We need an SMT pick and place machine for small electronics firms and contract assemblers who build short runs and change jobs several times a day. We sell through dealers, so it must arrive ready to join a line and be serviceable by a dealer's technician. Plan on 200 a year. It is a twin-head machine with six nozzles on each head. It should place 6,000 parts an hour, parts up to 20 g, within 0.1 mm, two shifts a day in a normal heated workshop.

It stands between a paste printer and an oven. Boards pass at 880 mm above the floor, the height of our customers' lines, and otherwise to IPC-SMEMA-9851, with the front edge as the fixed one. They are 60 to 300 mm across the line, up to 200 mm along it, and weigh up to 1.5 kg with parts. It has to hold at least 30 of the customer's 8 mm tape feeders at once, 3 kg each loaded. Those are 13 mm wide, locate by two pins 4 mm long, made for 6.5 mm holes, one 52 mm above the other, and run on 24 V and CAN. Many customers have a wall behind the line, so feeders and daily work must be reached from the front. Nobody may be able to reach the moving heads in production without stopping them.

Keep the whole thing, screen and everything else included, within 2 m along the line, 2 m deep and 2 m high with any cover open. It must weigh under 1.5 t for the goods lifts. Customers have single-phase 230 V, so 3 kW at most, and air at 5.5 bar. We have the usual machine builder's shop for turning, milling, grinding, welding and assembly, and suppliers for castings, forgings, mouldings, gears, sheet metal, extrusions, printing, springs, circuit boards and finishing.

**Design reasoning**

**What the brief sets**

Two heads of six give 12 parts a cycle, so 6,000 an hour allows 7.2 s. From the feeders to the far edge of a 300 mm board is about 0.5 m. At 1 m/s and 10 m/s² that is 0.6 s, or 1.2 s for the round trip. About 6 s remain for picking, imaging and six placements per head.

**Two heads that share one front**

All feeders load from the front. Two beams lying along the line, one behind the other, would put the rear head behind the front beam, away from the feeders. I turn the beams front to back, each 822 mm long. One beam carrying both heads would tie their X moves together.

So two bridges travel along the conveyor on shared rails, 540 mm each, and each head travels 590 mm front to back on its bridge. Each has its own feeder bank, part camera and board station. The price is the middle: buffers keep the bridges 280 mm apart, so they take turns at the innermost feeders.

**Bed and frame**

A 150 mm granite slab weighs about 820 kg against 400 kg for a steel plate, and would bring a 1,200 kg machine to 1,620 kg. I use S235 plate on 100 mm legs and 80 mm tubes. The frame is welded and stress-relieved, then 3 mm comes off the bed and rail pads in one set-up, leaving 27 mm of plate and shoulders for the rails.

**Bridges and their drives**

Each saddle runs on four size 20 carriages. A front leg on a size 15 rail carries the beam's weight near the feeders, but cannot stop it swinging along X.

The beam is a 70 x 90 mm aluminium channel, extruded, with its seats ground. The screw lies inside it between two rails. Bridge, head, screw and rotor together act like 54 kg (27 J at 1 m/s), so 10 m/s² takes 540 N. The 750 W servo's 2.39 N m on a 20 mm lead gives 0.9 x 2π x 2.39 / 0.02 = 676 N. A steel beam of the same section would add 14 kg, and so 140 N at that acceleration. A 10 mm lead would need 6,000 rpm from a 3,000 rpm motor.

On Y, a head with its screw acts like 18 kg and needs 180 N; the 400 W servo gives 359 N. Angular contact pairs fix each screw at its motor end, and the other end floats. One bore in each motor mount lines up servo and bearing flange. I estimate that urethane buffers stop a bridge from 1 m/s in about 10 mm with its motor off, still to be tested.

**Six nozzles over 14 mm feeders**

Feeders 13 mm wide go at 14 mm pitch. A 20 mm hollow-shaft motor turns each nozzle, so 14 mm between nozzles is impossible. At 28 mm the row grows from 105 to 140 mm and takes the extra 35 mm from the reach. At 21 mm every second nozzle stands over every third feeder, so two strokes can fill a head.

Each nozzle rises 32 mm on a miniature rail, pulled by a belt. The motor's 0.12 N m on a 32 mm per turn pulley gives 23 N at peak. A return spring of 4.5 to 7.8 N lifts the 2.2 N slider when power fails, so no brake is needed. Every nozzle has its own ejector and vacuum sensor.

**Feeder banks**

Each bank is a milled base with a steel comb that takes the feeders' pins and sockets. If 900 N pressed on one bank's front edge, 75 mm ahead of its risers, the rear M6 bolts would each see about 0.75 kN, against a proof load of 11.6 kN at class 8.8.

**Moving and holding the board**

Three belt stages let boards queue. Wheel centres at each transfer are 18 mm apart, inside the standard's 19 mm. The rear rail moves on two rods and two linked lead screws; a single screw would let a 1.6 m rail skew.

An air table lifts blades that pinch the board under steel lips, within 5 mm of its edge. A 20 mm piston at 0.25 MPa gives 79 N. Table, blades and a 1.5 kg board weigh about 36 N, which leaves some 40 N before friction.

**How the pieces are made**

At 200 machines, most structural pieces are needed 200 to 400 times a year. Saddles, mounts and head plates are milled from aluminium, because castings would need the same seats machined anyway. Covers are 2 mm sheet and the hood 1.5 mm, cut and, where needed, folded. The beam's white end cap is printed. Screws, rails, servos, valves, cameras and controls are bought.

**Covers and safety**

The front hood swings up on two gas struts. Coded switches watch it, and a light curtain watches a 104 mm band, from 884 mm above the floor to just past the hood's lower edge. A 70 mm field would leave 38 mm open over feeders that reach the 880 mm pick level. The band suits feeders no taller than that and at least 260 mm long, so that they reach out under it.

Hood switches and curtain each make all drives brake, then remove their torque. This includes the nozzle motors, which could otherwise still push a tip down with 23 N; the return springs then lift the nozzles. Set-up mode with the hood open needs a held button and limits X and Y to 250 mm/s.

No feeder fits in the 136 mm gap between the banks, or in front of the reject boxes and cleaners, and a hand could pass under the curtain there. Three screwed guards of 2 mm sheet close these places. Each has a shelf at 880 mm that runs forward under the curtain, so a hand that reaches over it breaks the beams. The reject boxes lift out over the shelves.

**Cables and air**

Looms rise through the bed into a chain for X, then one for Y. Motor drivers and a valve board ride on each head, so only power, bus, camera and air leads pass to it. The rotation motors' ribbons stand in rolling loops.

Air enters at the rear, runs to the air unit on the front of the left pillar, and back to the distributor. The tube up to the unit stays under pressure when the unit is shut off.

**Assembly and service**

Weld and mill the frame, then fit rails and X drives. The conveyor, beams and heads are built on the bench and set in. The wired control tray slides in from behind, and the upper frame, pillars, feeder banks, guards and covers follow. The front door lifts out for the fans and controls; the rear covers unscrew, so major work needs the machine pulled from the wall.

**Check against the brief**

The model does not yet have what the guarding still needs below.

- 200 a year: not shown; shop hours and cost are to be worked out.
- Joining a line, job changes and dealer service: to be tested. Line sockets and a motor for the width are fitted; how a technician moves 1,200 kg from the wall is to be worked out.
- Two heads, six nozzles each: met.
- 6,000 parts an hour: to be tested. Travel leaves 6 s, but picking, imaging, placing, board changes and waits in the middle must be timed against it.
- 20 g parts: to be tested. The fitted 1 mm tips hold only 0.785 mm² x 0.08 MPa = 0.06 N, or 6 g. Each machine therefore needs twelve more nozzles for heavy parts, not in the model yet. Their 4 mm tips hold 12.6 mm² x 0.08 MPa = 1.0 N against 0.2 N of weight.
- 0.1 mm: to be tested. I estimate 0.13 mm of beam flex at 10 m/s², so moves must settle first, and 0.03 mm of bow per kelvin from steel rails on aluminium. Head cameras correct the drift on marks at the banks and board.
- Two shifts: wear to be tested.
- Boards: met. Rails open from 50 to 350 mm, stations take 250 mm along the line, and every nozzle reaches the whole board.
- 880 mm, front edge fixed, 19 mm wheel gap: met. The rest of the standard is to be tested.
- 30 feeders: met in number, with 36. The banks have 68 slots, but reject boxes and nozzle cleaners block 32. The feeders' height, length, latch, plug position and current must be asked of the buyer.
- Front access: met for feeders, heads, controls and air unit. On the rear cover, the unit's shut-off and water trap would be out of reach with a wall behind; its place on the left pillar costs about 4.5 m of tube.
- Guarding: missed. Hood, curtain and fixed guards close the front only while every slot is filled, so each machine comes with 36 blank feeders, as tall and long as the curtain needs. As feeders and blanks come out by hand, emptying a slot in production must also stop the heads; how to sense this safely is to be worked out. Another way in is the 48 mm high board port in each side. The ports must stay open for boards, and the left beam passes 70 mm behind one, so the covers of printer and oven, or tunnels joined to them, must keep hands 850 mm from moving parts (ISO 13857). Stopping fails on paper: a hand at 2 m/s (ISO 13855) covers 200 mm in the 0.1 s before torque is off, and the beam's end cap is only 154 mm behind the curtain. The curtain must move forward or the stop get shorter, and the stopping time then be tested.
- Size: met, at about 1.73 m along the line, 1.62 m deep and 1.78 m high with the hood open. On the right the screen overhangs the cabinet by 126 mm and the keyboard tray by 115 mm, in front of the next machine, which must therefore end within 500 mm of the fixed rail; the buyer has yet to say whether it does.
- Mass: met, 1,200 kg estimated, or about 1,310 kg with 36 feeders, under 1.5 t.
- 230 V, 3 kW: to be tested. Everything at full rating together would exceed it; I expect 13 A in work, or 2.99 kW, which leaves no margin. The draw over a cycle must be worked out, and acceleration limited if it is higher.
- Air at 5.5 bar: to be tested. The regulator is set to the full supply pressure, so filter and tubes, with the 4.5 m to the front and back, may lose only 0.5 bar before the ejectors fall below their rated 5 bar.

design.py (build123d, millimetres) builds the pieces and their assembly, and ends with product, the parts list, where each made piece names the folder of its shop programs. Its other words: bodies: what moves as one, the first standing still; joins: how the copies of a body hold; joints: a tree, each at 0 in the pose drawn; stops: copies that meet at the end of a range; loops: pins that close a linkage; couples: gears, screws, belts and cables; followers: pushed along until they touch; springs: their two ends; cables: drawn only; order: each copy with the way it comes from, and how far; show: about six seconds of the product at work; slings: cloth or cord fast to two bodies; carries: the load of its use; yearly: how many are made in a year; spec: the ratings, loads, sizes and flows of such a product; drives: what moves each axis; tools: tool points with their payload. Part 1 of 7:

FILE: design.py
"""Twin-head SMT pick and place machine: two bridges travel along the conveyor, each with a six-nozzle head."""

import math
from collections import namedtuple
from functools import cache
from itertools import pairwise

from build123d import *


# ---------------------------------------------------------------- patterns and screws

HOME = Location()
FACING = {"+Z": (0, 0, 0), "-Z": (180, 0, 0), "+X": (0, 90, 0), "-X": (0, -90, 0), "+Y": (-90, 0, 0), "-Y": (90, 0, 0)}
PITCH = {2: 0.4, 2.5: 0.45, 3: 0.5, 4: 0.7, 5: 0.8, 6: 1, 8: 1.25, 20: 2.5}  # ISO 261, coarse
CLEARANCE = {2: 2.4, 2.5: 2.9, 3: 3.4, 4: 4.5, 5: 5.5, 6: 6.6, 8: 9}  # ISO 273, medium
COUNTERBORE = {2.5: 5.2, 3: 6.5, 4: 8.2, 5: 9.5, 6: 11, 8: 15}
CAP_HEAD = {2: (3.8, 2, 1.5), 2.5: (4.5, 2.5, 2), 3: (5.5, 3, 2.5), 4: (7, 4, 3), 5: (8.5, 5, 4), 6: (10, 6, 5), 8: (13, 8, 6)}  # ISO 4762: across, high, key
BUTTON_HEAD = {3: (5.7, 1.65, 2), 4: (7.6, 2.2, 2.5), 5: (9.5, 2.75, 3), 6: (10.5, 3.3, 4)}  # ISO 7380
Screws = namedtuple("Screws", "standard d length places")


def pm(half, mid=0):
    """The two values that lie half to each side of mid."""
    return (mid - half, mid + half)


def row(count, pitch, mid=0):
    return [mid + (k - (count - 1) / 2) * pitch for k in range(count)]


def grid(first, second):
    return [(a, b) for a in first for b in second]


def circle(diameter, angles=(45, 135, 225, 315)):
    return [(diameter / 2 * math.cos(math.radians(a)), diameter / 2 * math.sin(math.radians(a))) for a in angles]


def spots(face, level, points=((0, 0),)):
    """Places on the face that looks that way at that level, with z outward; points are the other two coordinates."""
    k = "XYZ".index(face[1])
    return [Location((*p[:k], level, *p[k:]), FACING[face]) for p in points]


def within(frames, places):
    return [frame * place for frame in frames for place in places]


def caps(d, length, face, level, points=((0, 0),)):
    return Screws("ISO4762", d, length, spots(face, level, points))


def buttons(d, length, face, level, points=((0, 0),)):
    return Screws("ISO7380", d, length, spots(face, level, points))


def grubs(d, length, face, level, points=((0, 0),)):
    return Screws("ISO4026", d, length, spots(face, level, points))


def both_sides(screws):
    """Screws in a +X face, with their twins in the -X face."""
    twins = [Location((-p.position.X, p.position.Y, p.position.Z), FACING["-X"]) for p in screws.places]
    return screws._replace(places=twins + screws.places)


# ---------------------------------------------------------------- sizes: cabinet and frame

HALF, DEPTH, TOP = 800, 1400, 1350  # half width, depth, roof
OPENING, SKIRT, BED_Z = 575, 150, 720  # half the opening, underside of the covers, top of the bed
SHEET, BEND, SEAM, LEAD_IN, GRIND, PRESS = 2, 2, 1, 0.5, 0.2, 0.01
SIDE, BACK, FRONT = HALF - SHEET, DEPTH - SHEET, 220  # faces of the frame
TURNED = Rot(0, 0, 180)

MILL_STOCK = 3  # comes off the bed and the rail pads once the welded frame is stress-relieved
BED_T, BED_TONGUE = 30 - MILL_STOCK, (530, 197)  # milled plate; half width and front of its tongue
LEG, LEG_H, TUBE, FRAME_WALL, FOOT_PLATE_T, VENT_D = 100, 523, 80, 6, 20, 7
LEG_Z = BED_Z - BED_T - LEG_H
LEG_X, LEG_Y = SIDE - LEG / 2, (FRONT + LEG / 2, BACK - LEG / 2)
MID_Y = (FRONT + BACK) / 2
TUBE_Z = (LEG_Z + TUBE / 2, BED_Z - BED_T - TUBE / 2)
CROSS_X = 400
CORNERS = ((1, 1, 0), (-1, 1, 90), (-1, 0, 180), (1, 0, 270))  # side, front or rear, turn
FOOT_D, FOOT_STUD, FOOT_H = 100, 20, 230
BED_AT = Pos(0, MID_Y, BED_Z)
LEGS_AT = [Pos(s * LEG_X, LEG_Y[k], LEG_Z) * Rot(0, 0, a) for s, k, a in CORNERS]
LONG_RAILS_AT = [Pos(0, y, z) * turn for y, turn in ((FRONT + TUBE / 2, HOME), (BACK - TUBE / 2, TURNED)) for z in TUBE_Z]
SIDE_RAILS_AT = [Pos(x, MID_Y, z) for x, z in grid(pm(SIDE - TUBE / 2), TUBE_Z)]
CROSS_RAILS_AT = [Pos(x, MID_Y, z) * Rot(0, a, 0) for z, a in zip(TUBE_Z, (0, 180)) for x in pm(CROSS_X)]

POST, POST_T, POST_WALL, POST_H, POST_FOOT, ROOF_TUBE = 60, 40, 5, 615, (110, 60, 8), 40  # the left beam passes inside the posts
POST_X, POST_Y = SIDE - POST_T / 2, (LEG_Y[0], BACK - POST / 2)
ROOF_Y, ROOF_RAIL_Y, ROOF_RAIL_Z = 362, (396, POST_Y[1]), TOP - SHEET - ROOF_TUBE / 2
POSTS_AT = [Pos(s * POST_X, POST_Y[k], BED_Z + POST_FOOT[2]) * (HOME if s > 0 else TURNED) for s, k, _ in CORNERS]
POST_FEET_AT = [Pos(s * (SIDE - POST_FOOT[0] / 2), y, BED_Z) * turn for s, turn in ((1, HOME), (-1, TURNED)) for y in POST_Y]
ROOF_RAILS_AT = [Pos(0, y, ROOF_RAIL_Z) for y in ROOF_RAIL_Y]
POST_BOLTS = caps(8, 20, "+Z", POST_FOOT[2], grid([-35], pm(15)))

LEG_HOLE, LEG_HOLE_Z, POST_HOLE, POST_HOLE_Z = 25, (230, 630), 15, (800, 1270)  # cover screws
COVER_Y = LEG_Y[0] + SEAM
LOWER_SIDE_SCREWS = both_sides(buttons(5, 10, "+X", HALF, grid((LEG_Y[0] + LEG_HOLE, LEG_Y[1] + LEG_HOLE), LEG_HOLE_Z)))
UPPER_SIDE_SCREWS = both_sides(buttons(5, 10, "+X", HALF, grid([y + POST_HOLE for y in POST_Y], POST_HOLE_Z)))
PILLAR_SIDE_SCREWS = both_sides(buttons(5, 10, "+X", HALF, grid([LEG_Y[0] - LEG_HOLE], LEG_HOLE_Z) + grid([POST_Y[0] - POST_HOLE], POST_HOLE_Z)))
PILLAR_FLANGE_SCREWS = buttons(5, 10, "-Y", FRONT - SHEET, grid(pm(550), TUBE_Z))
SILL_SCREWS = buttons(5, 10, "-Y", FRONT - SHEET, grid(row(3, 320), TUBE_Z[:1]))
FAN_PLATE_SCREWS = buttons(5, 10, "-Y", FRONT - SHEET, grid((*pm(320), *pm(180)), TUBE_Z[1:]))
REAR_COVER_SCREWS = buttons(5, 10, "+Y", DEPTH, grid(pm(LEG_X + LEG_HOLE), LEG_HOLE_Z) + grid(pm(320), TUBE_Z))
REAR_WALL_SCREWS = buttons(5, 10, "+Y", DEPTH, grid(pm(POST_X), POST_HOLE_Z) + grid(pm(320), [ROOF_RAIL_Z]))
ROOF_SCREWS = buttons(5, 10, "+Z", TOP, grid((*pm(600), *row(3, 550)), ROOF_RAIL_Y))
BOARD_PORT, BOARD_PORT_AT = (364, 48), (675, 886)
SIDE_VENT, SIDE_VENT_PITCH, SIDE_VENT_COUNT, SIDE_VENT_AT = 10, (24, 25), (9, 7), (900, 1125)
LOUVRE, LOUVRE_PITCH, LOUVRE_COUNT, LOUVRE_GROUP, LOUVRE_Z = (68, 7), (92, 26), (3, 16), 375, 1065
WALL_HOLE, WALL_HOLE_AT = 20, (-216, 1062)
EXHAUST_ROWS, EXHAUST_Z = 8, 480
FLANGE = 22
LOWER_SIDE_AT = [Pos(x, COVER_Y, SKIRT) for x in pm(HALF)]
UPPER_SIDE_AT = [Pos(x, COVER_Y, BED_Z) for x in pm(HALF)]
REAR_COVER_AT, REAR_WALL_AT, ROOF_AT = Pos(0, DEPTH, SKIRT), Pos(0, DEPTH, BED_Z), Pos(0, ROOF_Y, TOP)
MAINS_INLET, AIR_INLET, LINE_SOCKETS = (600, 320), (520, 320), grid((-600, -540), [320])
AIR_UNIT, AIR_UNIT_AXIS, AIR_UNIT_AT = (150, 50, 46), 55, Pos(-(HALF + OPENING) / 2, 0, 480) * TURNED  # on the front of the left pillar
AIR_UNIT_SCREWS = buttons(5, 12, "-Y", -SHEET, grid(pm(25), pm(14)))
DUMP_WAY, DUMP_WAY_D = (50, -60), 10  # lead of its dump valve, from the middle of the unit
TUBE_WAYS, TUBE_WAY_D = grid(pm(95), [0]), 11  # its tubes

# Front door
DOOR_W, DOOR_H, DOOR_FLANGE, DOOR_AT = 1144, 533, 21, Pos(0, 195, 145)
SILL_W, SILL_LIP, SILL_H = 990, 11, 82
FAN_X, FAN_Z, FAN, FAN_T, FAN_HOLES = 222, 510, 120, 25, 105
VENT_HOLE, VENT_PITCH, VENT_R = 7, 14, 64
LOCK_X, LOCK_Z, LOCK_D, CAM_REACH = 368, 594, 19, 26
PULL, PULL_Z = (86, 32), 538
DOOR_CATCH = (20, FRONT - DOOR_AT.position.Y - SHEET)  # a magnet keeps the unlocked door standing
FRET_PITCH, FRET_COUNT, FRET_CUT, FRET_Z = 83, 12, 5, (214, 235, 252, 272, 279)  # foot, bar of the T, middle, head, top of the T
FRET_CUP, FRET_BAR, FRET_ARCH = 27, 15, 27  # half widths
END_SLOT, END_SLOT_X, END_SLOT_Z = 62, 528, row(3, 28, 242)
FAN_PLATE_X, FAN_PLATE_Z = (150, 400), (440, 675)
FANS_AT = [Pos(s * FAN_X, FRONT - SHEET / 2, FAN_Z) * turn for s, turn in ((1, HOME), (-1, TURNED))]
FAN_SCREWS = buttons(4, 10, "-Y", FRONT - SHEET, [(x + u, FAN_Z + v) for x in pm(FAN_X) for u, v in grid(pm(FAN_HOLES / 2), pm(FAN_HOLES / 2))])

# Pillars and console
PILLAR_W, PILLAR_R, PILLAR_D, PILLAR_FLANGE, TRIM_H = HALF - OPENING, 8, LEG_Y[0] - SEAM, 40, 92
PILLAR_X, PILLAR_RETURN = (HALF + OPENING) / 2, 150  # behind the return the outer wall is welded on and ground flush
PILLAR_CHEEK = [(213, 0), (213, 67), (130, 170), (130, 500), (190, 530), (190, 580), (360, 580), (360, 627), (PILLAR_D, 627), (PILLAR_D, 630)]  # rear edge of the inner wall
HOOD_STOP_W, HOOD_STOP_Y, HOOD_STOP_H, HOOD_STOP_TOE = 30, 110, 303, (-66, -25)
LOWER_PILLAR_AT = [Pos(x, 0, SKIRT) for x in pm(PILLAR_X)]
UPPER_PILLAR_AT = [Pos(x, 0, BED_Z) for x in pm(PILLAR_X)]
PILLAR_SIDE_AT = [Pos(x, 0, SKIRT) for x in pm(HALF - SHEET / 2)]
PILLAR_CAP_AT = [Pos(x, 0, TOP) for x in pm(PILLAR_X)]
PILLAR_CAP_T, MONITOR_WAY_D, MONITOR_WAY_Y = 6, 40, 190
CONSOLE_X, CONSOLE, CONSOLE_Z, POWER_PLATE, POWER_Z = 667, (132, 266), 1137, (98, 190), 845
BEZEL, BEZEL_RIM, BEZEL_Z = (106, 196), 12, 1147
BUTTON_D, STOP_D = 19, 22  # panel threads; the stop button's hole is IEC 60947-5-1
*BUTTONS, KEY_SWITCH = grid(pm(20, CONSOLE_X), (1212, 1173, 1134))
START_BUTTON = BUTTONS.pop(3)
STOP_BUTTON, STOP_STROKE = (CONSOLE_X, 1090), 4
POWER_BUTTON, POWER_BEZEL, POWER_KEY, POWER_LAMP_W = (CONSOLE_X, 774), (48, 27, 7), (16, 22, 4), 9
USB_PORTS = [(x, z) for z, x in grid((880, 820), pm(22, CONSOLE_X))]
ISOLATOR, ISOLATOR_PLATE, ISOLATOR_HOLES = (CONSOLE_X, 508), 72, grid(pm(28), pm(28))
GAUGE, GAUGE_SIZE = (-696, 784), 30
CONSOLE_AT, POWER_PLATE_AT = Pos(CONSOLE_X, 0, CONSOLE_Z), Pos(CONSOLE_X, 0, POWER_Z)
ISOLATOR_SCREWS = buttons(4, 16, "-Y", -5, [(ISOLATOR[0] + u, ISOLATOR[1] + v) for u, v in ISOLATOR_HOLES])
DESK, DESK_LIP, DESK_BACK, DESK_AT = (412, 200), 15, 45, Pos(709, 0, 992)
DESK_T, DESK_BACKING, DESK_BACKING_AT = 3, (200, 6, 50), Pos(PILLAR_X, SHEET, 967)
DESK_NOTCH = 38  # leaves 30 mm for fingers where the hood swings past
DESK_SCREWS = buttons(5, 12, "-Y", -DESK_T, grid(row(3, 80, PILLAR_X), [971]))
KEYBOARD, KEY_PITCH, KEYBOARD_AT = (294, 138, 12), 19, DESK_AT * Pos(-52, -112, 0)
MOUSE, MAT, MAT_AT = (58, 104, 34), (104, 170, 2), DESK_AT * Pos(150, -105, 0)
MONITOR, SCREEN, VESA, MONITOR_AT = (334, 38, 252), (300, 220), grid(pm(37.5), pm(37.5)), Pos(759, -32, 1401)  # VESA 75
MONITOR_BRACKET, MONITOR_BRACKET_AT = (100, 125, 102, 4), Pos(759, -32, TOP)
MONITOR_SCREWS = buttons(4, 10, "+Y", MONITOR_AT.position.Y + MONITOR_BRACKET[3], [(MONITOR_AT.position.X + u, MONITOR_AT.position.Z + v) for u, v in VESA])
MONITOR_BRACKET_SCREWS = buttons(6, 10, "+Z", TOP + MONITOR_BRACKET[3], grid((730, 775), [65]))
HOOD_SWITCH, HOOD_SWITCH_AT = (34, 36, 8), (64, 1055)
INTERLOCK, INTERLOCK_AT = (34, 26, 28), (172, 1305)
PLUNGER, PLUNGER_HEAD, PLUNGER_STROKE = (6, 14, 31), (10, 12), 8  # stem, length inside and outside; it switches at 2, and the hood presses it by 5
PLUNGER_AT = Pos(16 - OPENING, INTERLOCK_AT[0] + 7, INTERLOCK_AT[1] + INTERLOCK[0] / 2)
SWITCH_HOLES = grid(pm(9), [0])
SWITCH_SCREWS = caps(3, 10, "+Z", 5, SWITCH_HOLES)
HOOD_SWITCHES_AT = spots("+X", -OPENING, [HOOD_SWITCH_AT]) + spots("-X", OPENING, [HOOD_SWITCH_AT])
INTERLOCKS_AT = spots("+X", -OPENING, [INTERLOCK_AT])
CURTAIN, CURTAIN_SLOT, CURTAIN_AT = (144, 26, 26), (104, 10), (82, 936)  # a light curtain closes the gap between the feeders and the shut hood
CURTAINS_AT = spots("+X", -OPENING, [CURTAIN_AT]) + spots("-X", OPENING, [CURTAIN_AT])
CURTAIN_SCREWS = buttons(3, 8, "+Z", 0, grid(pm(63), [0]))
CHEEK_HOLE = (171, 730)

# Hood, shut, about its hinge line
HINGE_Y, HINGE_RISE, HINGE_X, HINGE_W, HINGE_T, HOOD_OPEN = 380, 6, 465, 54, 4, 86
HOOD_HALF, HOOD_REAR, HOOD_FRONT, HOOD_LOW = 571, -22, -365, -376
HOOD_T, HOOD_GAP = 1.5, 4  # its sheet, and what its flanges stay off the steel of the stops
HINGE_AT = Pos(0, HINGE_Y, TOP + HINGE_RISE)
HOOD_AT = HINGE_AT * Rot(-HOOD_OPEN, 0, 0)
WINDOW, WINDOW_LAP, WINDOW_Z = (1060, 240, 4), 25, -165
STIFFENER, STIFFENER_Y = (1132, 30, 15, 1.5), -166
HOOD_BUMPER, BUMPER_HOLE = (16, FLANGE - HOOD_T - STIFFENER[2]), 6.5  # the stiffener lands on two of them
BUMPER_AT = Pos(0, HINGE_Y + STIFFENER_Y - HOOD_STOP_Y, 0)
HANDLE_D, HANDLE_WALL, HANDLE_FLAT, HANDLE_R, HANDLE_ANGLE, HANDLE_RISE, HANDLE_Z = 25, 2, 384, 140, 52, 66, -331
HANDLE_FOOT = (44, 32, 6)
HANDLE_LEG = (HANDLE_RISE - HANDLE_R * (1 - math.cos(math.radians(HANDLE_ANGLE)))) / math.sin(math.radians(HANDLE_ANGLE))
HANDLE_X = HANDLE_FLAT / 2 + HANDLE_R * math.sin(math.radians(HANDLE_ANGLE)) + HANDLE_LEG * math.cos(math.radians(HANDLE_ANGLE))
HANDLE_TAIL = 22  # what the bender's clamp needs beyond each foot
STRUT_X, STRUT_EYE, STRUT_TUBE, STRUT_FOOT, STRUT_HEAD = 530, 10, 140, (150, 1268), (-78, -17)
STRUT_LUG, STRUT_STRAP, STRUT_POST_D = (18, 8), (-72, 48, 8), 16  # the strap runs from the stiffener toward the rear flange
STRUT_POST = (SHEET - PILLAR_W, OPENING - STRUT_X - STRUT_EYE / 2)  # through the pillar, and welded to both of its walls
STRUT_TOP = (HOOD_AT * Pos(0, *STRUT_HEAD)).position
STRUT_LINE = Vector(0, *STRUT_FOOT) - STRUT_TOP
STRUTS_AT = [Plane(STRUT_TOP + (x, 0, 0), (1, 0, 0), STRUT_LINE).location for x in pm(STRUT_X)]
HINGE_HOLES = [x + u for x in pm(HINGE_X) for u in pm(16)]
HINGE_SCREWS = buttons(5, 12, "+Z", HINGE_T - HINGE_RISE, grid(HINGE_HOLES, [20]))
HOOD_SCREWS = buttons(5, 14, "+Z", HINGE_T - HINGE_RISE, grid(HINGE_HOLES, [-42]))
WINDOW_SCREWS = buttons(4, 14, "-Y", HOOD_FRONT, grid(row(5, 248), pm(108, WINDOW_Z)))
WINDOW_NUT, WINDOW_NUT_FLANGE = (7, 6), (10, 1)  # the smooth flange spreads the load on the acrylic
ACTUATOR, ACTUATOR_GAP = (34, 24, 8), 3  # magnets of the hood switches
ACTUATOR_YZ = (HOOD_SWITCH_AT[0] - (HOOD_SWITCH[1] + ACTUATOR[1]) / 2 - ACTUATOR_GAP - HINGE_Y, HOOD_SWITCH_AT[1] - TOP - HINGE_RISE)
ACTUATORS_AT = spots("+X", HOOD_T - HOOD_HALF, [ACTUATOR_YZ]) + spots("-X", HOOD_HALF - HOOD_T, [ACTUATOR_YZ])
ACTUATOR_SCREWS = buttons(3, 8, "-Z", -HOOD_T, SWITCH_HOLES)
HANDLE_SCREWS = buttons(6, 8, "+Y", HOOD_FRONT + HOOD_T, grid(pm(HANDLE_X), [HANDLE_Z]))

# ---------------------------------------------------------------- sizes: X and Y axes

Guide = namedtuple("Guide", "width height pitch screw head sink top gap wide long steel along across thread deep")
GUIDE_20 = Guide(20, 17.5, 60, 5, 9.5, 8.5, 30, 4.6, 44, 77.5, 50.5, 36, 32, 5, 6)  # profile rail, size 20
GUIDE_15 = Guide(15, 15, 60, 4, 7.5, 5.3, 28, 4.3, 34, 61.4, 39.4, 26, 26, 4, 5)  # profile rail, size 15
GUIDE_9 = Guide(9, 6.5, 20, 3, 6, 3.5, 10, 2, 20, 28.9, 18.9, 10, 15, 3, 3)  # miniature rail, size 9
Bearing = namedtuple("Bearing", "bore outer width")
B6000, B7001, B6002, B7002, B6801 = Bearing(10, 26, 8), Bearing(12, 28, 8), Bearing(15, 32, 9), Bearing(15, 32, 9), Bearing(12, 21, 5)
Motor = namedtuple("Motor", "frame length pilot boss holes screw shaft reach")
SERVO_80 = Motor(80, 130, 70, 3, circle(90), 6, 19, 35)
SERVO_60 = Motor(60, 115, 50, 3, circle(70), 5, 14, 30)
NEMA_23 = Motor(56, 56, 38.1, 1.6, grid(pm(23.57), pm(23.57)), 4, 8, 21)
NEMA_11 = Motor(28, 62, 22, 2, [(-11.5, -11.5), (11.5, 11.5)], 2.5, 5, 24)
NEMA_8 = Motor(20, 38, 15, 1.5, [(-8, -8), (8, 8)], 2, 5, 20)
MOTOR_FLANGE = 8
Feed = namedtuple("Feed", "d lead thread fixed tail end nut housing flange flat holes bolt cap cap_holes cap_screw coupling motor")
NUT_ANGLES, NUT_FLANGE, LOCK_NUT_T, CAP_T, SHOULDER, COUPLING_L = (30, 150, 210, 330), 10, 10, 5, 5, 50
X_FEED = Feed(20, 20, 660, B7002, B6002, 12, 39, 36, 62, 46, circle(50, NUT_ANGLES), 5, 58, circle(43), 4, 40, SERVO_80)
Y_FEED = Feed(16, 20, 829, B7001, B6000, 10, 32, 28, 53, 38, circle(42, NUT_ANGLES), 4, 47, circle(37), 3, 32, SERVO_60)
X_BUFFER, Y_BUFFER, BUFFER_STUD = (25, 30), (20, 25), (6, 10)  # from 1 m/s they take a bridge's 27 J in 10.5 mm and a head's 9 J in 7 mm
CAP_GAP, DOWEL = 0.5, (8, 24)


def pair_end(feed):
    """Along a ball screw from its shoulder: where the fixed bearings end."""
    return -2 * feed.fixed.width


def seat_end(feed):
    """Their seat is shorter, so that the cap clamps the outer rings."""
    return pair_end(feed) + CAP_GAP


def motor_face(feed):
    return pair_end(feed) - 42 - feed.motor.reach


BEAM_X, BEAM_Z, HEAD_X, HEAD_Y = (-338, 146), 1020, 138, 370
X_REACH, Y_REACH = ((-547, -7), (33, 573)), (295, 885)  # working travel of the middle of each nozzle row: every nozzle reaches its cleaner
X_OVERRUN, Y_OVERRUN = 8, 10  # from there past the limit sensors to the buffers
X_STOPS = [(low - X_OVERRUN, high + X_OVERRUN) for low, high in X_REACH]
Y_STOPS = (Y_REACH[0] - Y_OVERRUN, Y_REACH[1] + Y_OVERRUN)
BRIDGES = [Pos(x, 0, 0) for x in BEAM_X]
HEADS = [Pos(x + HEAD_X, HEAD_Y, BEAM_Z) for x in BEAM_X]

X_SCREW_Y, X_SCREW_Z, X_SHOULDER = 1130, 815, 565
X_LANES = pm(30, X_SCREW_Y)  # the two screws overlap in the middle
X_RAIL_Y, X_RAIL_L = pm(110, X_SCREW_Y), 1540
BEARER, BEARER_LAND, PAD = (1570, 60, 100), 74, (1560, 40, 20 - MILL_STOCK)
X_RAIL_Z = BED_Z + MILL_STOCK + BEARER[2] + PAD[2]
LEG_RAIL_L, LEG_RAIL_X, LEG_RAIL_Y, LEG_RAIL_RIB = 1240, -130, 455, 20
TIE_HOLES = grid(row(4, 400), [LEG_RAIL_Y + (GUIDE_15.width + LEG_RAIL_RIB) / 2])  # M8 tie rods hold the frame down while it is milled
BED_FIELDS = [(BED_TONGUE[1], LEG_RAIL_Y + GUIDE_15.width / 2), (LEG_RAIL_Y + GUIDE_15.width / 2 + LEG_RAIL_RIB, X_RAIL_Y[0] - BEARER_LAND / 2),
              (X_RAIL_Y[0] + BEARER_LAND / 2, X_RAIL_Y[1] - BEARER_LAND / 2), (X_RAIL_Y[1] + BEARER_LAND / 2, BACK)]  # milled; the leg rail's datum rib and the bearers' lands stay
SADDLE, SADDLE_X, SADDLE_Z = (250, 270, 25), 75, X_RAIL_Z + GUIDE_20.top
X_NUT_X = pm(56, 125)[::-1]  # on the saddle, each nut lies toward the middle of the machine
X_DRIVES = [Plane((s * X_SHOULDER, y, X_SCREW_Z), (0, -s, 0), (-s, 0, 0)).location for s, y in zip((-1, 1), X_LANES)]
X_NUTS = [drive * Pos(0, 0, X_SHOULDER - abs(x + u) - X_FEED.housing / 2) for drive, x, u in zip(X_DRIVES, BEAM_X, X_NUT_X)]
X_NUT_REACH = [X_SHOULDER + x - HEAD_X + X_NUT_X[0] for x in X_REACH[0]]  # along either screw
STAND_W, STAND_BASE, X_BUFFER_Y, BUFFER_TOP = 82, BED_Z - X_SCREW_Z, 38, 52
X_FLANGE_Z, X_TAIL = -12, (46, 50)  # where the bearing block meets the motor plate; width and length of the tail block
X_TAIL_Z = X_NUT_REACH[1] + X_OVERRUN + X_FEED.housing / 2 + X_BUFFER[1]
MOTOR_FOOT_Z, TAIL_FOOT_Z = pm(28, (motor_face(X_FEED) + X_FLANGE_Z) / 2), X_TAIL_Z + X_TAIL[1] / 2
X_STAND_BOLTS = caps(8, 45, "-Y", STAND_BASE - BED_T, grid(pm(28), MOTOR_FOOT_Z) + grid(pm(13), pm(15, TAIL_FOOT_Z)))
X_STAND_DOWELS = spots("+Y", STAND_BASE, grid([0], MOTOR_FOOT_Z) + grid(pm(13), [TAIL_FOOT_Z]))
X_FLANGE_SCREWS = caps(6, 30, "+Z", SHOULDER, SERVO_80.holes)
X_RAIL_SCREWS = caps(5, 20, "+Z", X_RAIL_Z + GUIDE_20.height - GUIDE_20.sink, grid(row(26, GUIDE_20.pitch), X_RAIL_Y))
LEG_RAIL_SCREWS = caps(4, 20, "+Z", BED_Z + GUIDE_15.height - GUIDE_15.sink, grid(row(21, GUIDE_15.pitch, LEG_RAIL_X), [LEG_RAIL_Y]))

SADDLE_AT, SADDLE_TOP = Pos(SADDLE_X, X_SCREW_Y, SADDLE_Z), SADDLE_Z + SADDLE[2]
SADDLE_WINDOW, X_HOUSING = (60, 130), (66, 28)
X_BLOCKS = grid(pm(85, SADDLE_X), X_RAIL_Y)
SADDLE_SCREWS = caps(5, 20, "+Z", SADDLE_Z + 15, [(x + u, y + v) for x, y in X_BLOCKS for u, v in grid(pm(GUIDE_20.along / 2), pm(GUIDE_20.across / 2))])
X_HOUSINGS_AT = [Pos(x, y, SADDLE_Z) for x, y in zip(X_NUT_X, X_LANES)]
X_HOUSING_SCREWS = caps(6, 25, "+Z", 15, grid(pm(10), pm(22)))
BEAM_SIDE, BEAM_H, BEAM_Y, CHANNEL_X, CHANNEL_H = (-46, 24), 90, (274, 1096), -34, 50
BEAM_AT = Pos(0, BEAM_Y[0], BEAM_Z)
BEAM_LOW, BEAM_TOP = pm(BEAM_H / 2, BEAM_Z)
PEDESTAL_AT, PEDESTAL_FOOT, PEDESTAL_Y = Pos(sum(BEAM_SIDE) / 2, BEAM_Y[1], SADDLE_TOP), 20, (-100, -72, 72, 110)  # toe, column, heel of the slope, tail
PEDESTAL_BOLTS = caps(8, 35, "+Z", SADDLE_TOP + PEDESTAL_FOOT, [(-11, 1007), (-31, 1190), (9, 1190)])
PROP_X, PROP_T, PROP_W, PROP_TAPER, SHOE = -5, 16, (26, 56), (20, 85), (44, 40, 10)  # the beam's front leg
SHOE_AT = Pos(PROP_X, LEG_RAIL_Y, BED_Z + GUIDE_15.top)
PROP_AT = SHOE_AT * Pos(0, 0, SHOE[2])
SHOE_SCREWS = caps(4, 14, "+Z", SHOE[2], grid(pm(GUIDE_15.along / 2), pm(GUIDE_15.across / 2)))
PROP_SCREWS = caps(5, 16, "-Z", 5.5, grid(pm(6.5), [0]))
BEAM_SCREWS = caps(8, 25, "+Z", BEAM_LOW + 13, grid(pm(18, PROP_X), (1033, 1071)))
LEG_TOP_SCREWS = caps(6, 25, "+Z", BEAM_LOW + 13, grid(pm(19, PROP_X), [LEG_RAIL_Y]))
BEAM_DOWELS = spots("+Z", BEAM_LOW, grid([PROP_X], (1034, 1086)))
PEDESTAL_DOWELS = spots("+Z", SADDLE_TOP, grid([PEDESTAL_AT.position.X], (1028, 1165)))  # they keep Y square to X
BRIDGE_BUFFERS_AT = within((HOME, TURNED), spots("+X", SADDLE[0] / 2, [(60, SADDLE[2] / 2)]))  # they meet the other saddle before a head reaches the other beam

Y_SCREW_X, Y_RAIL_L, Y_RAIL_MID, Y_RAIL_Z = -2, 775, 685, 35
Y_BLOCK_Y, Y_NUT_Y = (52, 138), 95  # behind the nozzle row
Y_DRIVE_AT = Location((Y_SCREW_X, BEAM_Y[1] + SHOULDER, BEAM_Z), FACING["-Y"])
Y_NUT_AT = Location((Y_SCREW_X - HEAD_X, Y_NUT_Y + Y_FEED.housing / 2, 0), FACING["-Y"])
Y_DRIVES, Y_NUTS = within(BRIDGES, [Y_DRIVE_AT]), within(HEADS, [Y_NUT_AT])
Y_TAIL_Z, Y_TAIL_T = BEAM_Y[1] - BEAM_Y[0] + SHOULDER, 12
Y_FLANGE_Z = -10  # where the bearing plate meets the motor mount
END_PLATE_X, EAR, STOP_POST_X, MOUNT_X = (-44, 41), (55, 34), 43, (-44, 32)  # from the screw
Y_HOUSING = (-26, 26, 44, 32)  # left, shoulder, height in the channel, height between the carriages
STOP_POST_D, STOP_POST_L = 18, Y_STOPS[0] + Y_NUT_Y - Y_FEED.housing / 2 - Y_BUFFER[1] - BEAM_Y[0]
END_HOLES = grid((-32, 14), pm(36))
Y_TAIL_SCREWS = caps(5, 16, "+Z", Y_TAIL_Z + 6, END_HOLES)
Y_MOUNT_SCREWS = caps(5, 50, "-Z", pair_end(Y_FEED) - 19, END_HOLES)
FRONT_POST_SCREW = caps(6, 16, "+Z", Y_TAIL_Z + 5, [(STOP_POST_X, 0)])
REAR_POST_SCREW = caps(6, 25, "-Z", Y_FLANGE_Z, [(STOP_POST_X, 0)])
Y_RAIL_SCREWS = caps(4, 20, "+X", BEAM_SIDE[1] + GUIDE_15.height - GUIDE_15.sink, grid(row(13, GUIDE_15.pitch, Y_RAIL_MID), pm(Y_RAIL_Z, BEAM_Z)))
CAP_WALL, CAP_PLAY, CAP_SKIRT, CAP_CROWN, CAP_FACE = 2.4, 0.3, 20, 18, (64, 44)
BEAM_CAP_SCREWS = Screws("ISO7380", 3, 10, [p for face, s in (("+Y", 1), ("-Y", -1)) for p in spots(face, s * (BEAM_H / 2 + CAP_PLAY + CAP_WALL), [(0, Y_TAIL_Z + 6)])])

# Every sensor is passed sideways and switches 3 mm beyond the working travel. X homes outward, away from the other bridge, and Y to the rear
HOME_SENSOR, SENSOR_GAP, SWITCH_POINT = (6.5, 35), 1, 3  # factor 1: 2 mm of range on the aluminium nut housing too
Y_HOMES_AT = [Plane((-24, y + Y_NUT_Y + s * (Y_FEED.housing / 2 + SWITCH_POINT), BEAM_Z - Y_HOUSING[2] / 2 - SENSOR_GAP), (0, -1, 0), (0, 0, -1)).location for s, y in zip((-1, 1), Y_REACH)]
HOME_GRUB = grubs(3, 8, "+Y", HOME_SENSOR[0] / 2 + 8)
HOME_GRUBS_AT = within(Y_HOMES_AT, [Pos(0, 0, 11)])
FLAG, FLAG_TOP, TRAVEL_SENSOR, FLAG_GAP = (20, 100), 8, (18, 18, 36), 2  # a steel flag passes 2 mm from a sensor of 5 mm range
FLAG_SCREWS = buttons(4, 8, "+Z", SHEET, grid([0], (2, -12)))
TRAVEL_SENSOR_SCREWS = caps(3, 25, "+Z", TRAVEL_SENSOR[1], grid([26], pm(5.5)))
X_FLAG_AT, = spots("-X", -X_HOUSING[0] / 2, [(0, X_FEED.housing / 2)])
X_SENSORS_AT = spots("+Y", STAND_BASE, [(FLAG_GAP - X_HOUSING[0] / 2, z + s * (FLAG[0] / 2 + SWITCH_POINT)) for s, z in zip((-1, 1), X_NUT_REACH)])


def feed_screws(feed):
    """Screws of a ball screw's nut, bearing cap and motor."""
    return (caps(feed.bolt, 20, "-Z", -NUT_FLANGE, feed.holes),
            caps(feed.cap_screw, 12, "-Z", pair_end(feed) - CAP_T, feed.cap_holes),
            caps(feed.motor.screw, 20, "-Z", motor_face(feed) - MOTOR_FLANGE, feed.motor.holes))


X_NUT_SCREWS, X_CAP_SCREWS, X_MOTOR_SCREWS = feed_screws(X_FEED)
Y_NUT_SCREWS, Y_CAP_SCREWS, Y_MOTOR_SCREWS = feed_screws(Y_FEED)

# Cable chains, from the fixed end; the bend lies toward -x
Chain = namedtuple("Chain", "height lower upper")
CHAIN_W, CHAIN_T, CHAIN_WALL, CHAIN_LINK, CHAIN_TAB = 50, 24, 1.5, 30, 18
X_CHAIN_Y, X_CHAIN_PLATE = 1305, (60, 105, 5)
X_CHAIN, Y_CHAIN = Chain(SADDLE_TOP + X_CHAIN_PLATE[2] + CHAIN_T - BED_Z, 180, 210), Chain(180, 300, 150)
X_CHAINS_AT = [Pos(x + 60 + s * (X_CHAIN.upper - X_CHAIN.lower + CHAIN_TAB / 2), X_CHAIN_Y, BED_Z) * turn for x, s, turn in zip(BEAM_X, (-1, 1), (HOME, TURNED))]
Y_CHAIN_AT = Pos(-16, 670, BEAM_TOP) * Rot(0, 0, 90)
X_CHAIN_PLATE_AT = Pos(60, 1280, SADDLE_TOP)
X_CHAIN_PLATE_SCREWS = caps(5, 12, "+Z", SADDLE_TOP + X_CHAIN_PLATE[2], grid(pm(18, 60), [1245]))


def chain_screws(chain):
    ends = ((0, 0), (chain.upper - chain.lower, chain.height - CHAIN_T))
    return Screws("ISO7380", 4, 8, [p for x, z in ends for p in spots("+Z", z + CHAIN_WALL, grid([x + CHAIN_TAB / 2], pm(19)))])


X_CHAIN_SCREWS, Y_CHAIN_SCREWS = chain_screws(X_CHAIN), chain_screws(Y_CHAIN)

# ---------------------------------------------------------------- sizes: head, from the middle of the nozzle row at the height of the beam

NOZZLES, NOZZLE_PITCH, Z_TRAVEL, CUSHION = 6, 21, 32, 4.5
STATION_X = row(NOZZLES, NOZZLE_PITCH)
STATIONS = [Pos(x, 0, 0) for x in STATION_X]
PLATE_X, PLATE_Y, PLATE_Z = (-76, 70), (27, 35), (-65, 240)
CARRIAGE_X, CARRIAGE_Y, CARRIAGE_Z = (-86, PLATE_X[0]), (20, 170), (-56, PLATE_Z[1])
CARRIAGE_WINDOWS = ((110, 115, 70, 50), (95, 205, 70, 34))  # middle and size
GUIDE_BLOCK_W, GUIDE_BLOCK_Y, GUIDE_BLOCK_Z = 126, (-12, PLATE_Y[0]), (PLATE_Z[0], -20)
BUSH, SPINDLE_D, SPINDLE_BORE, SPINDLE_L, RUNNING, BOND = (8, 12, 30), 8, 4, 97, 0.04, 0.03
SPINDLE_CHROME = 0.01
SPINDLE_GROUND = SPINDLE_D - RUNNING - 2 * SPINDLE_CHROME
BUSH_FLOAT, BUSH_WEB = 0.2, 2  # each bush goes in last, finds its place on its own spindle and is bonded there
SPRING_D, SPRING_WIRE, SPRING_COILS, SPRING_FREE = 10.4, 0.7, 26, 115  # guided by the spindle; 4.5 to 7.8 N under a slider of 2.2 N
SLIDER_W, SLIDER_Y, SLIDER_TOP, SHELF_Z, SHELF_FRONT = 20, (11, 17), 90, (36, 40), -11
SPRING_SEAT_Z = PLATE_Z[0] + BUSH[2] + BUSH_WEB
SPRING_L = SHELF_Z[1] - NEMA_8.boss - SPRING_SEAT_Z  # from the guide block to the boss of the rotation motor
TAIL_X, CLAMP_Z, CLAMP_Y, CLAMP_T, BELT_SQUEEZE = (-3, 5.5), (174, 184), 25, 2.5, 0.3
Z_RAIL_L, Z_RAIL_MID, Z_BLOCK_Z = 94, 47, 75
Z_RAIL_RIB = (3, 1)  # datum edge of each rail
PULLEY_D, BELT_T, BELT_TOOTH, Z_BELT_Y, Z_BELT_SPAN = 9.68, 0.66, 0.75, 22, 88  # GT2, 16 teeth
Z_MOTOR_Z = (192, 222)  # two rows
Z_DRIVES = spots("-Y", PLATE_Y[0], [(x, Z_MOTOR_Z[k % 2]) for k, x in enumerate(STATION_X)])
Z_PULLEY_AT = Pos(0, 0, PLATE_Y[0] - Z_BELT_Y)
Z_IDLER_AT = Pos(0, -Z_BELT_SPAN, 0) * Z_PULLEY_AT
HOLDER_D, HOLDER_L, HOLDER_STUD, NOZZLE_SHANK, AIR_WAY, NOZZLE_L = 12, 22, (5, 7), (6, 10), 2.2, 23
NOZZLE_Z = PLATE_Z[0] - HOLDER_L
BALL_R, BALL_SET, BALL_Z = 0.75, 0.35, 5  # the plunger's ball: radius, depth behind its face, height in the holder
BALL_GROOVE, BALL_BIAS = 1, (0.15, 0.2)  # the ball bears on the groove's upper flank and draws the nozzle home with 6 N
KEY_PIN, KEY_PIN_AT, NOZZLE_FLAT = (2, 8), (3.4, 8), 3.5  # it also presses the flat of the shank against a cross pin
CHEEK_T, CHEEK_Y, CHEEK_Z, CHEEK_WINDOW = 6, (-36, PLATE_Y[0]), (45, 172), (33, 95)
CHEEK_X = pm(PLATE_X[1] - CHEEK_T / 2)
MANIFOLD, MANIFOLD_AT, GALLERY_D, PORT_Y = (142, 26, 15), Pos(0, -23, CHEEK_Z[1]), 6.8, -8.5
VALVE, EJECTOR = (18, 26, 32), (12, 46)
RELEASE_JET = 0.3  # throttles the release air to 5 l/min: 8 kPa at an open tip, and 12 under a part, since the idle ejector vents it
TIE_BAR, TIE_BAR_Z, FILTER, FILTER_Z = (140, 3, 20), 89, (124, 14, 30), 101
COVER_X, COVER_Y_SPAN, COVER_TOP, COVER_LOW, COVER_BROW = (CARRIAGE_X[0] - SHEET, PLATE_X[1] + SHEET), (-8, 230), 253, (224, 152), 195
MARK_CAMERA, MARK_CAMERA_AT = (22, 22, 45), Pos(-75, 9, -10)
BOARD, BOARD_HOLES, STANDOFF_L = (100, 70, 1.6), grid(pm(45), pm(30)), 8
HEAD_BOARD_AT = Plane((CARRIAGE_X[1], 110, 115), (0, 1, 0), (1, 0, 0)).location
VALVE_PLUGS = grid(row(NOZZLES, 13), [25])  # on the valve board
JUNCTION, JUNCTION_AT = (28, 50, 24), spots("+X", CARRIAGE_X[1], [(125, 168)])
DRIVER, DRIVERS_AT = (110, 52, 36), spots("+Y", PLATE_Y[1], grid([0], (2, 62)))  # the lower one turns the nozzles, the upper one lifts them
MOTOR_PORTS, DRIVER_PORTS, JUNCTION_PORTS = grid(row(NOZZLES, 17), [-16]), grid((-34, -17, 17, 34), [16]), grid([0], pm(16))  # a driver has I/O, power and two bus ports
PORT = (14, 8, 6)
RIBBON_T = 1  # each rotation motor's lead is a high-flex ribbon of ten cores, 6.5 wide, folded at the corners of its fixed run
DRIVER_SCREWS = caps(3, 12, "+Z", 5, grid(pm(2 * NOZZLE_PITCH), [0]))
BROW_SLOT, BROW_SLOT_Z = (120, 8), 235
CHAIN_ARM = [(0, 25), (0, 0), (-36, 0), (-36, 54), (-94, 54)]
CHAIN_ARM_W, CHAIN_ARM_AT = 40, Pos(CARRIAGE_X[0], 150, BEAM_H / 2 + Y_CHAIN.height - CHAIN_T - CHAIN_ARM[-1][1])
HEAD_DOWEL_D, HEAD_DOWELS = 4, spots("+X", CARRIAGE_X[1] - 8, grid([sum(PLATE_Y) / 2], (0, 165)))
CARRIAGE_SCREWS = caps(4, 14, "+X", CARRIAGE_X[1], [(y + u, z + v) for y, z in grid(Y_BLOCK_Y, pm(Y_RAIL_Z)) for u, v in grid(pm(GUIDE_15.along / 2), pm(GUIDE_15.across / 2))])
Y_HOUSING_SCREWS = caps(5, 20, "+X", CARRIAGE_X[1], grid([Y_NUT_Y], pm(9)))
HEAD_SCREWS = caps(4, 20, "-X", CARRIAGE_X[0], grid([sum(PLATE_Y) / 2], (75, 125, 205)))
GUIDE_BLOCK_SCREWS = caps(4, 40, "-Y", GUIDE_BLOCK_Y[0] + 5, grid(row(3, 2 * NOZZLE_PITCH), [-30]))
GUIDE_DOWELS = spots("-Y", PLATE_Y[1], grid(pm(NOZZLE_PITCH), [-50]))
CHEEK_SCREWS = caps(3, 14, "+Y", PLATE_Y[1], grid(CHEEK_X, (60, 150)))
MANIFOLD_SCREWS = caps(3, 20, "+Z", CHEEK_Z[1] + MANIFOLD[2], grid(CHEEK_X, [-14]))
TIE_BAR_SCREWS = buttons(3, 8, "-Y", CHEEK_Y[0] - TIE_BAR[1], grid(CHEEK_X, [TIE_BAR_Z]))
FILTER_SCREWS = buttons(3, 8, "-Y", CHEEK_Y[0] - TIE_BAR[1], grid(row(3, 32), [TIE_BAR_Z + 3]))
HEAD_COVER_SCREWS = Screws("ISO7380", 3, 8, spots("-X", COVER_X[0], grid((50, 150), [233])) + spots("+X", COVER_X[1], grid([sum(PLATE_Y) / 2], (170, 222))))
MARK_CAMERA_SCREWS = caps(3, 30, "-Y", -2, grid([sum(CARRIAGE_X) / 2], (10, 30)))
CHAIN_ARM_SCREWS = buttons(4, 10, "-X", CARRIAGE_X[0] - SHEET, grid(pm(11, 150), [CHAIN_ARM_AT.position.Z + 16]))
Z_RAIL_SCREWS = caps(3, 8, "-Y", PLATE_Y[0] - GUIDE_9.height + GUIDE_9.sink, grid([0], row(3, 2 * GUIDE_9.pitch, Z_RAIL_MID)))
SLIDER_SCREWS = caps(3, 5, "-Y", SLIDER_Y[1] - 2.5, [(s * GUIDE_9.across / 2, Z_BLOCK_Z + s * GUIDE_9.along / 2) for s in (-1, 1)])
CLAMP_SCREW = caps(2.5, 8, "+X", TAIL_X[1] + CLAMP_T, [(sum(SLIDER_Y) / 2, sum(CLAMP_Z) / 2)])
R_MOTOR_SCREWS = caps(2, 6, "-Z", SHELF_Z[0], NEMA_8.holes)
VALVE_SCREW = caps(3, 12, "+Z", CHEEK_Z[1] + MANIFOLD[2] + 6, grid(pm(5.5), [-14]))
Z_MOTOR_SCREWS = caps(2.5, 8, "+Z", -3, NEMA_11.holes)
BOARD_SCREWS = buttons(3, 6, "+Z", BOARD[2], BOARD_HOLES)
Z_PULLEY_GRUB = grubs(3, 3, "+Y", NEMA_11.shaft / 2 + 3, [(0, 7.5)])

# ---------------------------------------------------------------- sizes: conveyor

# IPC-SMEMA-9851: belts, wheels and clamps keep within 5 mm of the board's edge, no gap between wheels is over 19 mm, and the rails have a lead-in of 3
LANE_Y, LANE_W, LANE_RANGE, LANE_L, BELT_Z, RAIL_T = 500, 230, (50, 350), 2 * (SIDE - SEAM), 880, 12
WHEEL_GAP, RAIL_LEAD_IN = 18, (15, 3, 7)  # also to the next machine; length, width and height
RAIL_TOP, ANGLE_FOOT, REAR_RAIL_H, BACK_Y, BACK_H = BELT_Z + 5, 45, 60, 890, 175
WHEEL_D, IDLER_D, EDGE_BELT, MIDDLE_SPAN, HEX = 28, 12, (3, 1), 240, 8
WHEEL_Y, WHEEL_RIM = (0.3, 3.4, 4.4), 1.6  # from the rail: tread, flange and its end; what the flange is larger
OUTER_SPAN = HALF - MIDDLE_SPAN / 2 - 1.5 * WHEEL_GAP
STAGE_X, STAGE_SPAN = row(3, (MIDDLE_SPAN + OUTER_SPAN) / 2 + WHEEL_GAP), (OUTER_SPAN, MIDDLE_SPAN, OUTER_SPAN)
NOSE_Z = BELT_Z - EDGE_BELT[1] - IDLER_D / 2
SNUB_X, SNUB_Z = (WHEEL_D + IDLER_D) / 2 + EDGE_BELT[1], NOSE_Z - IDLER_D - EDGE_BELT[1]  # two idlers wrap the return run round the pulley
DRIVE_XZ = grid(row(3, 540), [846])
IDLER_XZ = [p for x, length, (drive, _) in zip(STAGE_X, STAGE_SPAN, DRIVE_XZ) for p in grid(pm(length / 2, x), [NOSE_Z]) + grid(pm(SNUB_X, drive), [SNUB_Z])]
FRONT_RAIL_AT, REAR_RAIL_AT, BACK_AT = Pos(0, LANE_Y, BED_Z), Pos(0, LANE_Y + LANE_W, RAIL_TOP), Pos(0, BACK_Y, BED_Z)
LANE_SIDES = [Pos(0, LANE_Y, 0), Pos(0, LANE_Y + LANE_W, 0) * TURNED]
STRIP, LIP = (9, 3, 8), (250, 17)  # distance from each wheel, width and height; length and width
WORK_X = pm(315)  # every nozzle and the mark camera reach all of a 250 x 350 board here
STRIP_Z = BELT_Z - EDGE_BELT[1] - STRIP[2] / 2
HEX_Y, SHAFT_FLAT = (492, 880), 3.5
WIDTH_X, WIDTH_Z, WIDTH_BLOCK, WIDTH_BORES, WIDTH_BORE = pm(660), 795, (90, 30, 50), 20, 21
ROD_D, LEAD_SCREW, LINK_D, LINK_Y = 12, (10, 2, 8), 18.59, 877  # guide rod; lead screw, lead, journal; GT2 30 teeth
ROD_XZ, LEAD_XZ = (grid(pm(WIDTH_X[1] + s * WIDTH_BORES), [WIDTH_Z]) for s in (1, -1))
WIDTH_BLOCK_Y = LANE_Y + LANE_W - 20
WIDTH_BLOCKS_AT = [Pos(x, WIDTH_BLOCK_Y, WIDTH_Z) for x in WIDTH_X]
WIDTH_FLAG_AT = Plane((WIDTH_BLOCK[0] / 2, WIDTH_BLOCK[1] / 2, X_SCREW_Z - WIDTH_Z), (0, 1, 0), (1, 0, 0)).location
WIDTH_HOME = 340  # the width at which the flag comes over its sensor
TRAVEL_SENSORS_AT = [*within(X_DRIVES, X_SENSORS_AT), Pos(WIDTH_X[0] + WIDTH_BLOCK[0] / 2 + SHEET + FLAG_GAP, WIDTH_BLOCK_Y - LANE_W + WIDTH_HOME + (WIDTH_BLOCK[1] + FLAG[0]) / 2, BED_Z)]
PULLEY_SEAT = B6801.outer + BOND  # bearing 6801 is tight on its hub, and bonded flush into the rail
LANE_MOTORS = spots("-Y", BACK_Y + RAIL_T, DRIVE_XZ + LEAD_XZ[:1])
LIFT, LIFT_PLATE_T, LIFT_STROKE, TABLE, PIN = (84, 36, 60), 10, 15, (346, 190, 8), (8, 72)
LIFTS_AT = [Pos(x, LANE_Y + LANE_RANGE[1] / 2, BED_Z) * Rot(0, 0, 90) for x in WORK_X]
TABLE_AT = Pos(0, 0, LIFT[2] + LIFT_PLATE_T)
PIN_XY, SPARE_PIN_XY, TABLE_HOLES = grid([-150], (*pm(85), *pm(30))), grid(row(4, 60), pm(50)), grid(pm(34), [0])  # the pins are moved to suit the board
BLADE_TOP, BLADE_BAND, BLADE_STROKE, BLADE_SPACER, BLADE_T = BELT_Z - 6, 18, 12, (12, 3.3), 1.5  # the blade rises beside the belt, wholly under the lip

BLADE_POST_D, BLADE_POST_L, BLADE_POST_X, BLADE_POST_Z = 6, 5, pm(65), 837
BLADE_POSTS = spots("+Y", 0, [(x + u, BLADE_POST_Z) for x in WORK_X for u in BLADE_POST_X])
TENSIONER, TENSIONER_X = (40, 18, 10), LEAD_XZ[0][0] + 45  # diameter, length and throw
TENSIONER_Z = WIDTH_Z + LINK_D / 2 + BELT_T + TENSIONER[0] / 2
TENSIONER_SCREW = caps(6, 25, "+Y", BACK_Y + RAIL_T, [(TENSIONER_X, TENSIONER_Z - TENSIONER[2])])
CLIP_GROOVE, HUB_L = (11.5, 1.1), 7.5  # DIN 471, shaft 12
STOPPER, STOPPER_STROKE, SENSOR = (20, 24, 32), 10, (20, 22, 12)
STOPPERS_AT = [Pos(x + 130, LANE_Y, 832) for x in WORK_X]
SENSORS_AT = [Pos(x, LANE_Y, 836) for x in (-730, WORK_X[0] + 108, WORK_X[1] + 108, 730)]
LANE_BOLTS = caps(8, 25, "+Z", BED_Z + RAIL_T, grid((*pm(765), *pm(480), *pm(60)), (LANE_Y + 20, BACK_Y + RAIL_T + 20)))
STRIP_SCREWS = caps(3, 16, "-Y", -RAIL_T, [(u, STRIP_Z) for x, length in zip(STAGE_X, STAGE_SPAN) for u in row(3, length / 2 - 30, x)])
LIP_SCREWS = buttons(3, 8, "+Z", RAIL_TOP + SHEET, [(x + u, -RAIL_T / 2) for x in WORK_X for u in pm(100)])
LANE_MOTOR_SCREWS = caps(4, 16, "-Z", -MOTOR_FLANGE, NEMA_23.holes)
ROD_SCREWS = Screws("ISO4762", 6, 25, spots("-Y", LANE_Y - RAIL_T, ROD_XZ) + spots("+Y", BACK_Y + RAIL_T, ROD_XZ))
WIDTH_BLOCK_SCREWS = caps(4, 60, "-Z", RAIL_TOP - REAR_RAIL_H - WIDTH_Z - WIDTH_BLOCK[2], grid(pm(38), [25]))
LINK_GRUBS = grubs(3, 4, "+Z", WIDTH_Z + LEAD_SCREW[0] / 2 + 4, [(x, LINK_Y + 7.5) for x, _ in LEAD_XZ])
LIFT_SCREWS = caps(5, 16, "+Z", 6, grid(pm(LIFT[0] / 2 + 9), [0]))
TABLE_SINK = (11, 3.5)  # the rear blade stands anywhere on the table, so the screw heads lie below its face
TABLE_SCREWS = buttons(5, 12, "+Z", LIFT[2] + LIFT_PLATE_T + TABLE[2] - TABLE_SINK[1], TABLE_HOLES)
RAIL_UNIT_SCREWS = caps(3, 16, "-Y", -RAIL_T, grid(pm(6), [0]))

# ---------------------------------------------------------------- sizes: feeder banks, from the middle of the lower front edge

BANK, BANK_X, BANK_Y, BANK_Z = (500, 190, 25), 318, 152, 755
BANKS = [Pos(x, BANK_Y, BANK_Z) for x in pm(BANK_X)]
SLOTS, SLOT_PITCH, GROOVE, GROOVE_Y = 34, 2 * NOZZLE_PITCH / 3, (7, 5), 45  # every second nozzle stands over every third slot, so that two strokes fill a head
SLOT_X, PICK_Y = row(SLOTS, SLOT_PITCH), 315
BANK_LIP, LATCH_PAD, LATCH_X, LATCH_Y, LATCH_BAR = (22, 11), (9, 5), row(7, 77), 9, (484, 10, 5)
BANK_CHEEK = 7  # stands at each end of the latch bar
RISER, RISER_X, RISER_Y = (40, 110, BANK_Z - BED_Z), pm(119), 130
UPRIGHT, COMB = (500, 12, 133), (492, 5, 80)
BANK_MARK, BANK_MARK_X = 2.2, pm(150)  # the mark camera reads these to find the slots and to take out the drift of a warm beam
COMB_PIN, COMB_PIN_Z, COMB_SLOT, COMB_SLOT_Z = 6.5, (20, 72), (7, 32), 46
APRON = [(1, 0), (20, 0), (20, -63), (42, -63)]
SOCKETS, SOCKETS_AT = (484, 36, 7), Location((0, BANK[1], BANK[2] + COMB_SLOT_Z), FACING["-Y"])  # behind the comb, with a socket in each of its slots
SOCKET_LEADS, SOCKET_WAY_D = grid(pm(228), [0]), 10
REJECT_STAND, REJECT_BOX, HAT_FOOT, MAGNET = (88, 50, 72), (40, 50, 30, 1.5), 20, (10, 2)
REJECT_AT, CLEANER_AT = ([Pos(x, y, BANK[2]) for x in pm(half)] for half, y in ((6 * SLOT_PITCH, 155), (13.5 * SLOT_PITCH, 160)))
CLEANER_PLATE, CLEANER_CUP, CLEANER_VALVE = (80, 44, 8), (20, 97, 10, 25), (24, 30, 28)
REJECTS = [bank * at for bank, at in zip(BANKS, REJECT_AT)]
CLEANERS = [bank * at for bank, at in zip(BANKS, CLEANER_AT)]
CUP_XY, CLEANER_VALVE_XY = (13, 8), (-12, 0)
CUP_PORT = spots("-Y", -CLEANER_CUP[0] / 2, [(0, CLEANER_CUP[1] - 6)])  # level with a lowered nozzle tip
BANK_BOLTS = caps(6, 60, "+Z", 12, grid(RISER_X, (88, 116)))
UPRIGHT_SCREWS = caps(6, 16, "+Y", BANK[1] + 5, grid(row(4, 144), [10]))
COMB_SCREWS = caps(4, 16, "+Y", BANK[1] + UPRIGHT[1], grid(row(5, 8 * SLOT_PITCH), [BANK[2] + 9]))  # from behind: the feeders butt against a plain face
LATCH_SCREWS = buttons(3, 12, "+Z", BANK_LIP[1] + LATCH_PAD[1] + LATCH_BAR[2], grid(LATCH_X[::2], [LATCH_Y]))
APRON_SCREWS = caps(4, 8, "-Z", -SHEET, grid((*pm(218), *pm(38)), [7]))
SOCKET_SCREWS = caps(3, 10, "-Z", -UPRIGHT[1], grid(row(4, 10 * SLOT_PITCH), [0]))
REJECT_SCREWS = buttons(4, 10, "+Z", SHEET, grid(pm(4 * SLOT_PITCH), [0]))
CLEANER_SCREWS = caps(4, 16, "+Z", CLEANER_PLATE[2], grid(pm(2.5 * SLOT_PITCH), [0]))
CLEANER_UNIT_SCREWS = caps(4, 10, "-Z", 4.5, (CUP_XY, CLEANER_VALVE_XY))
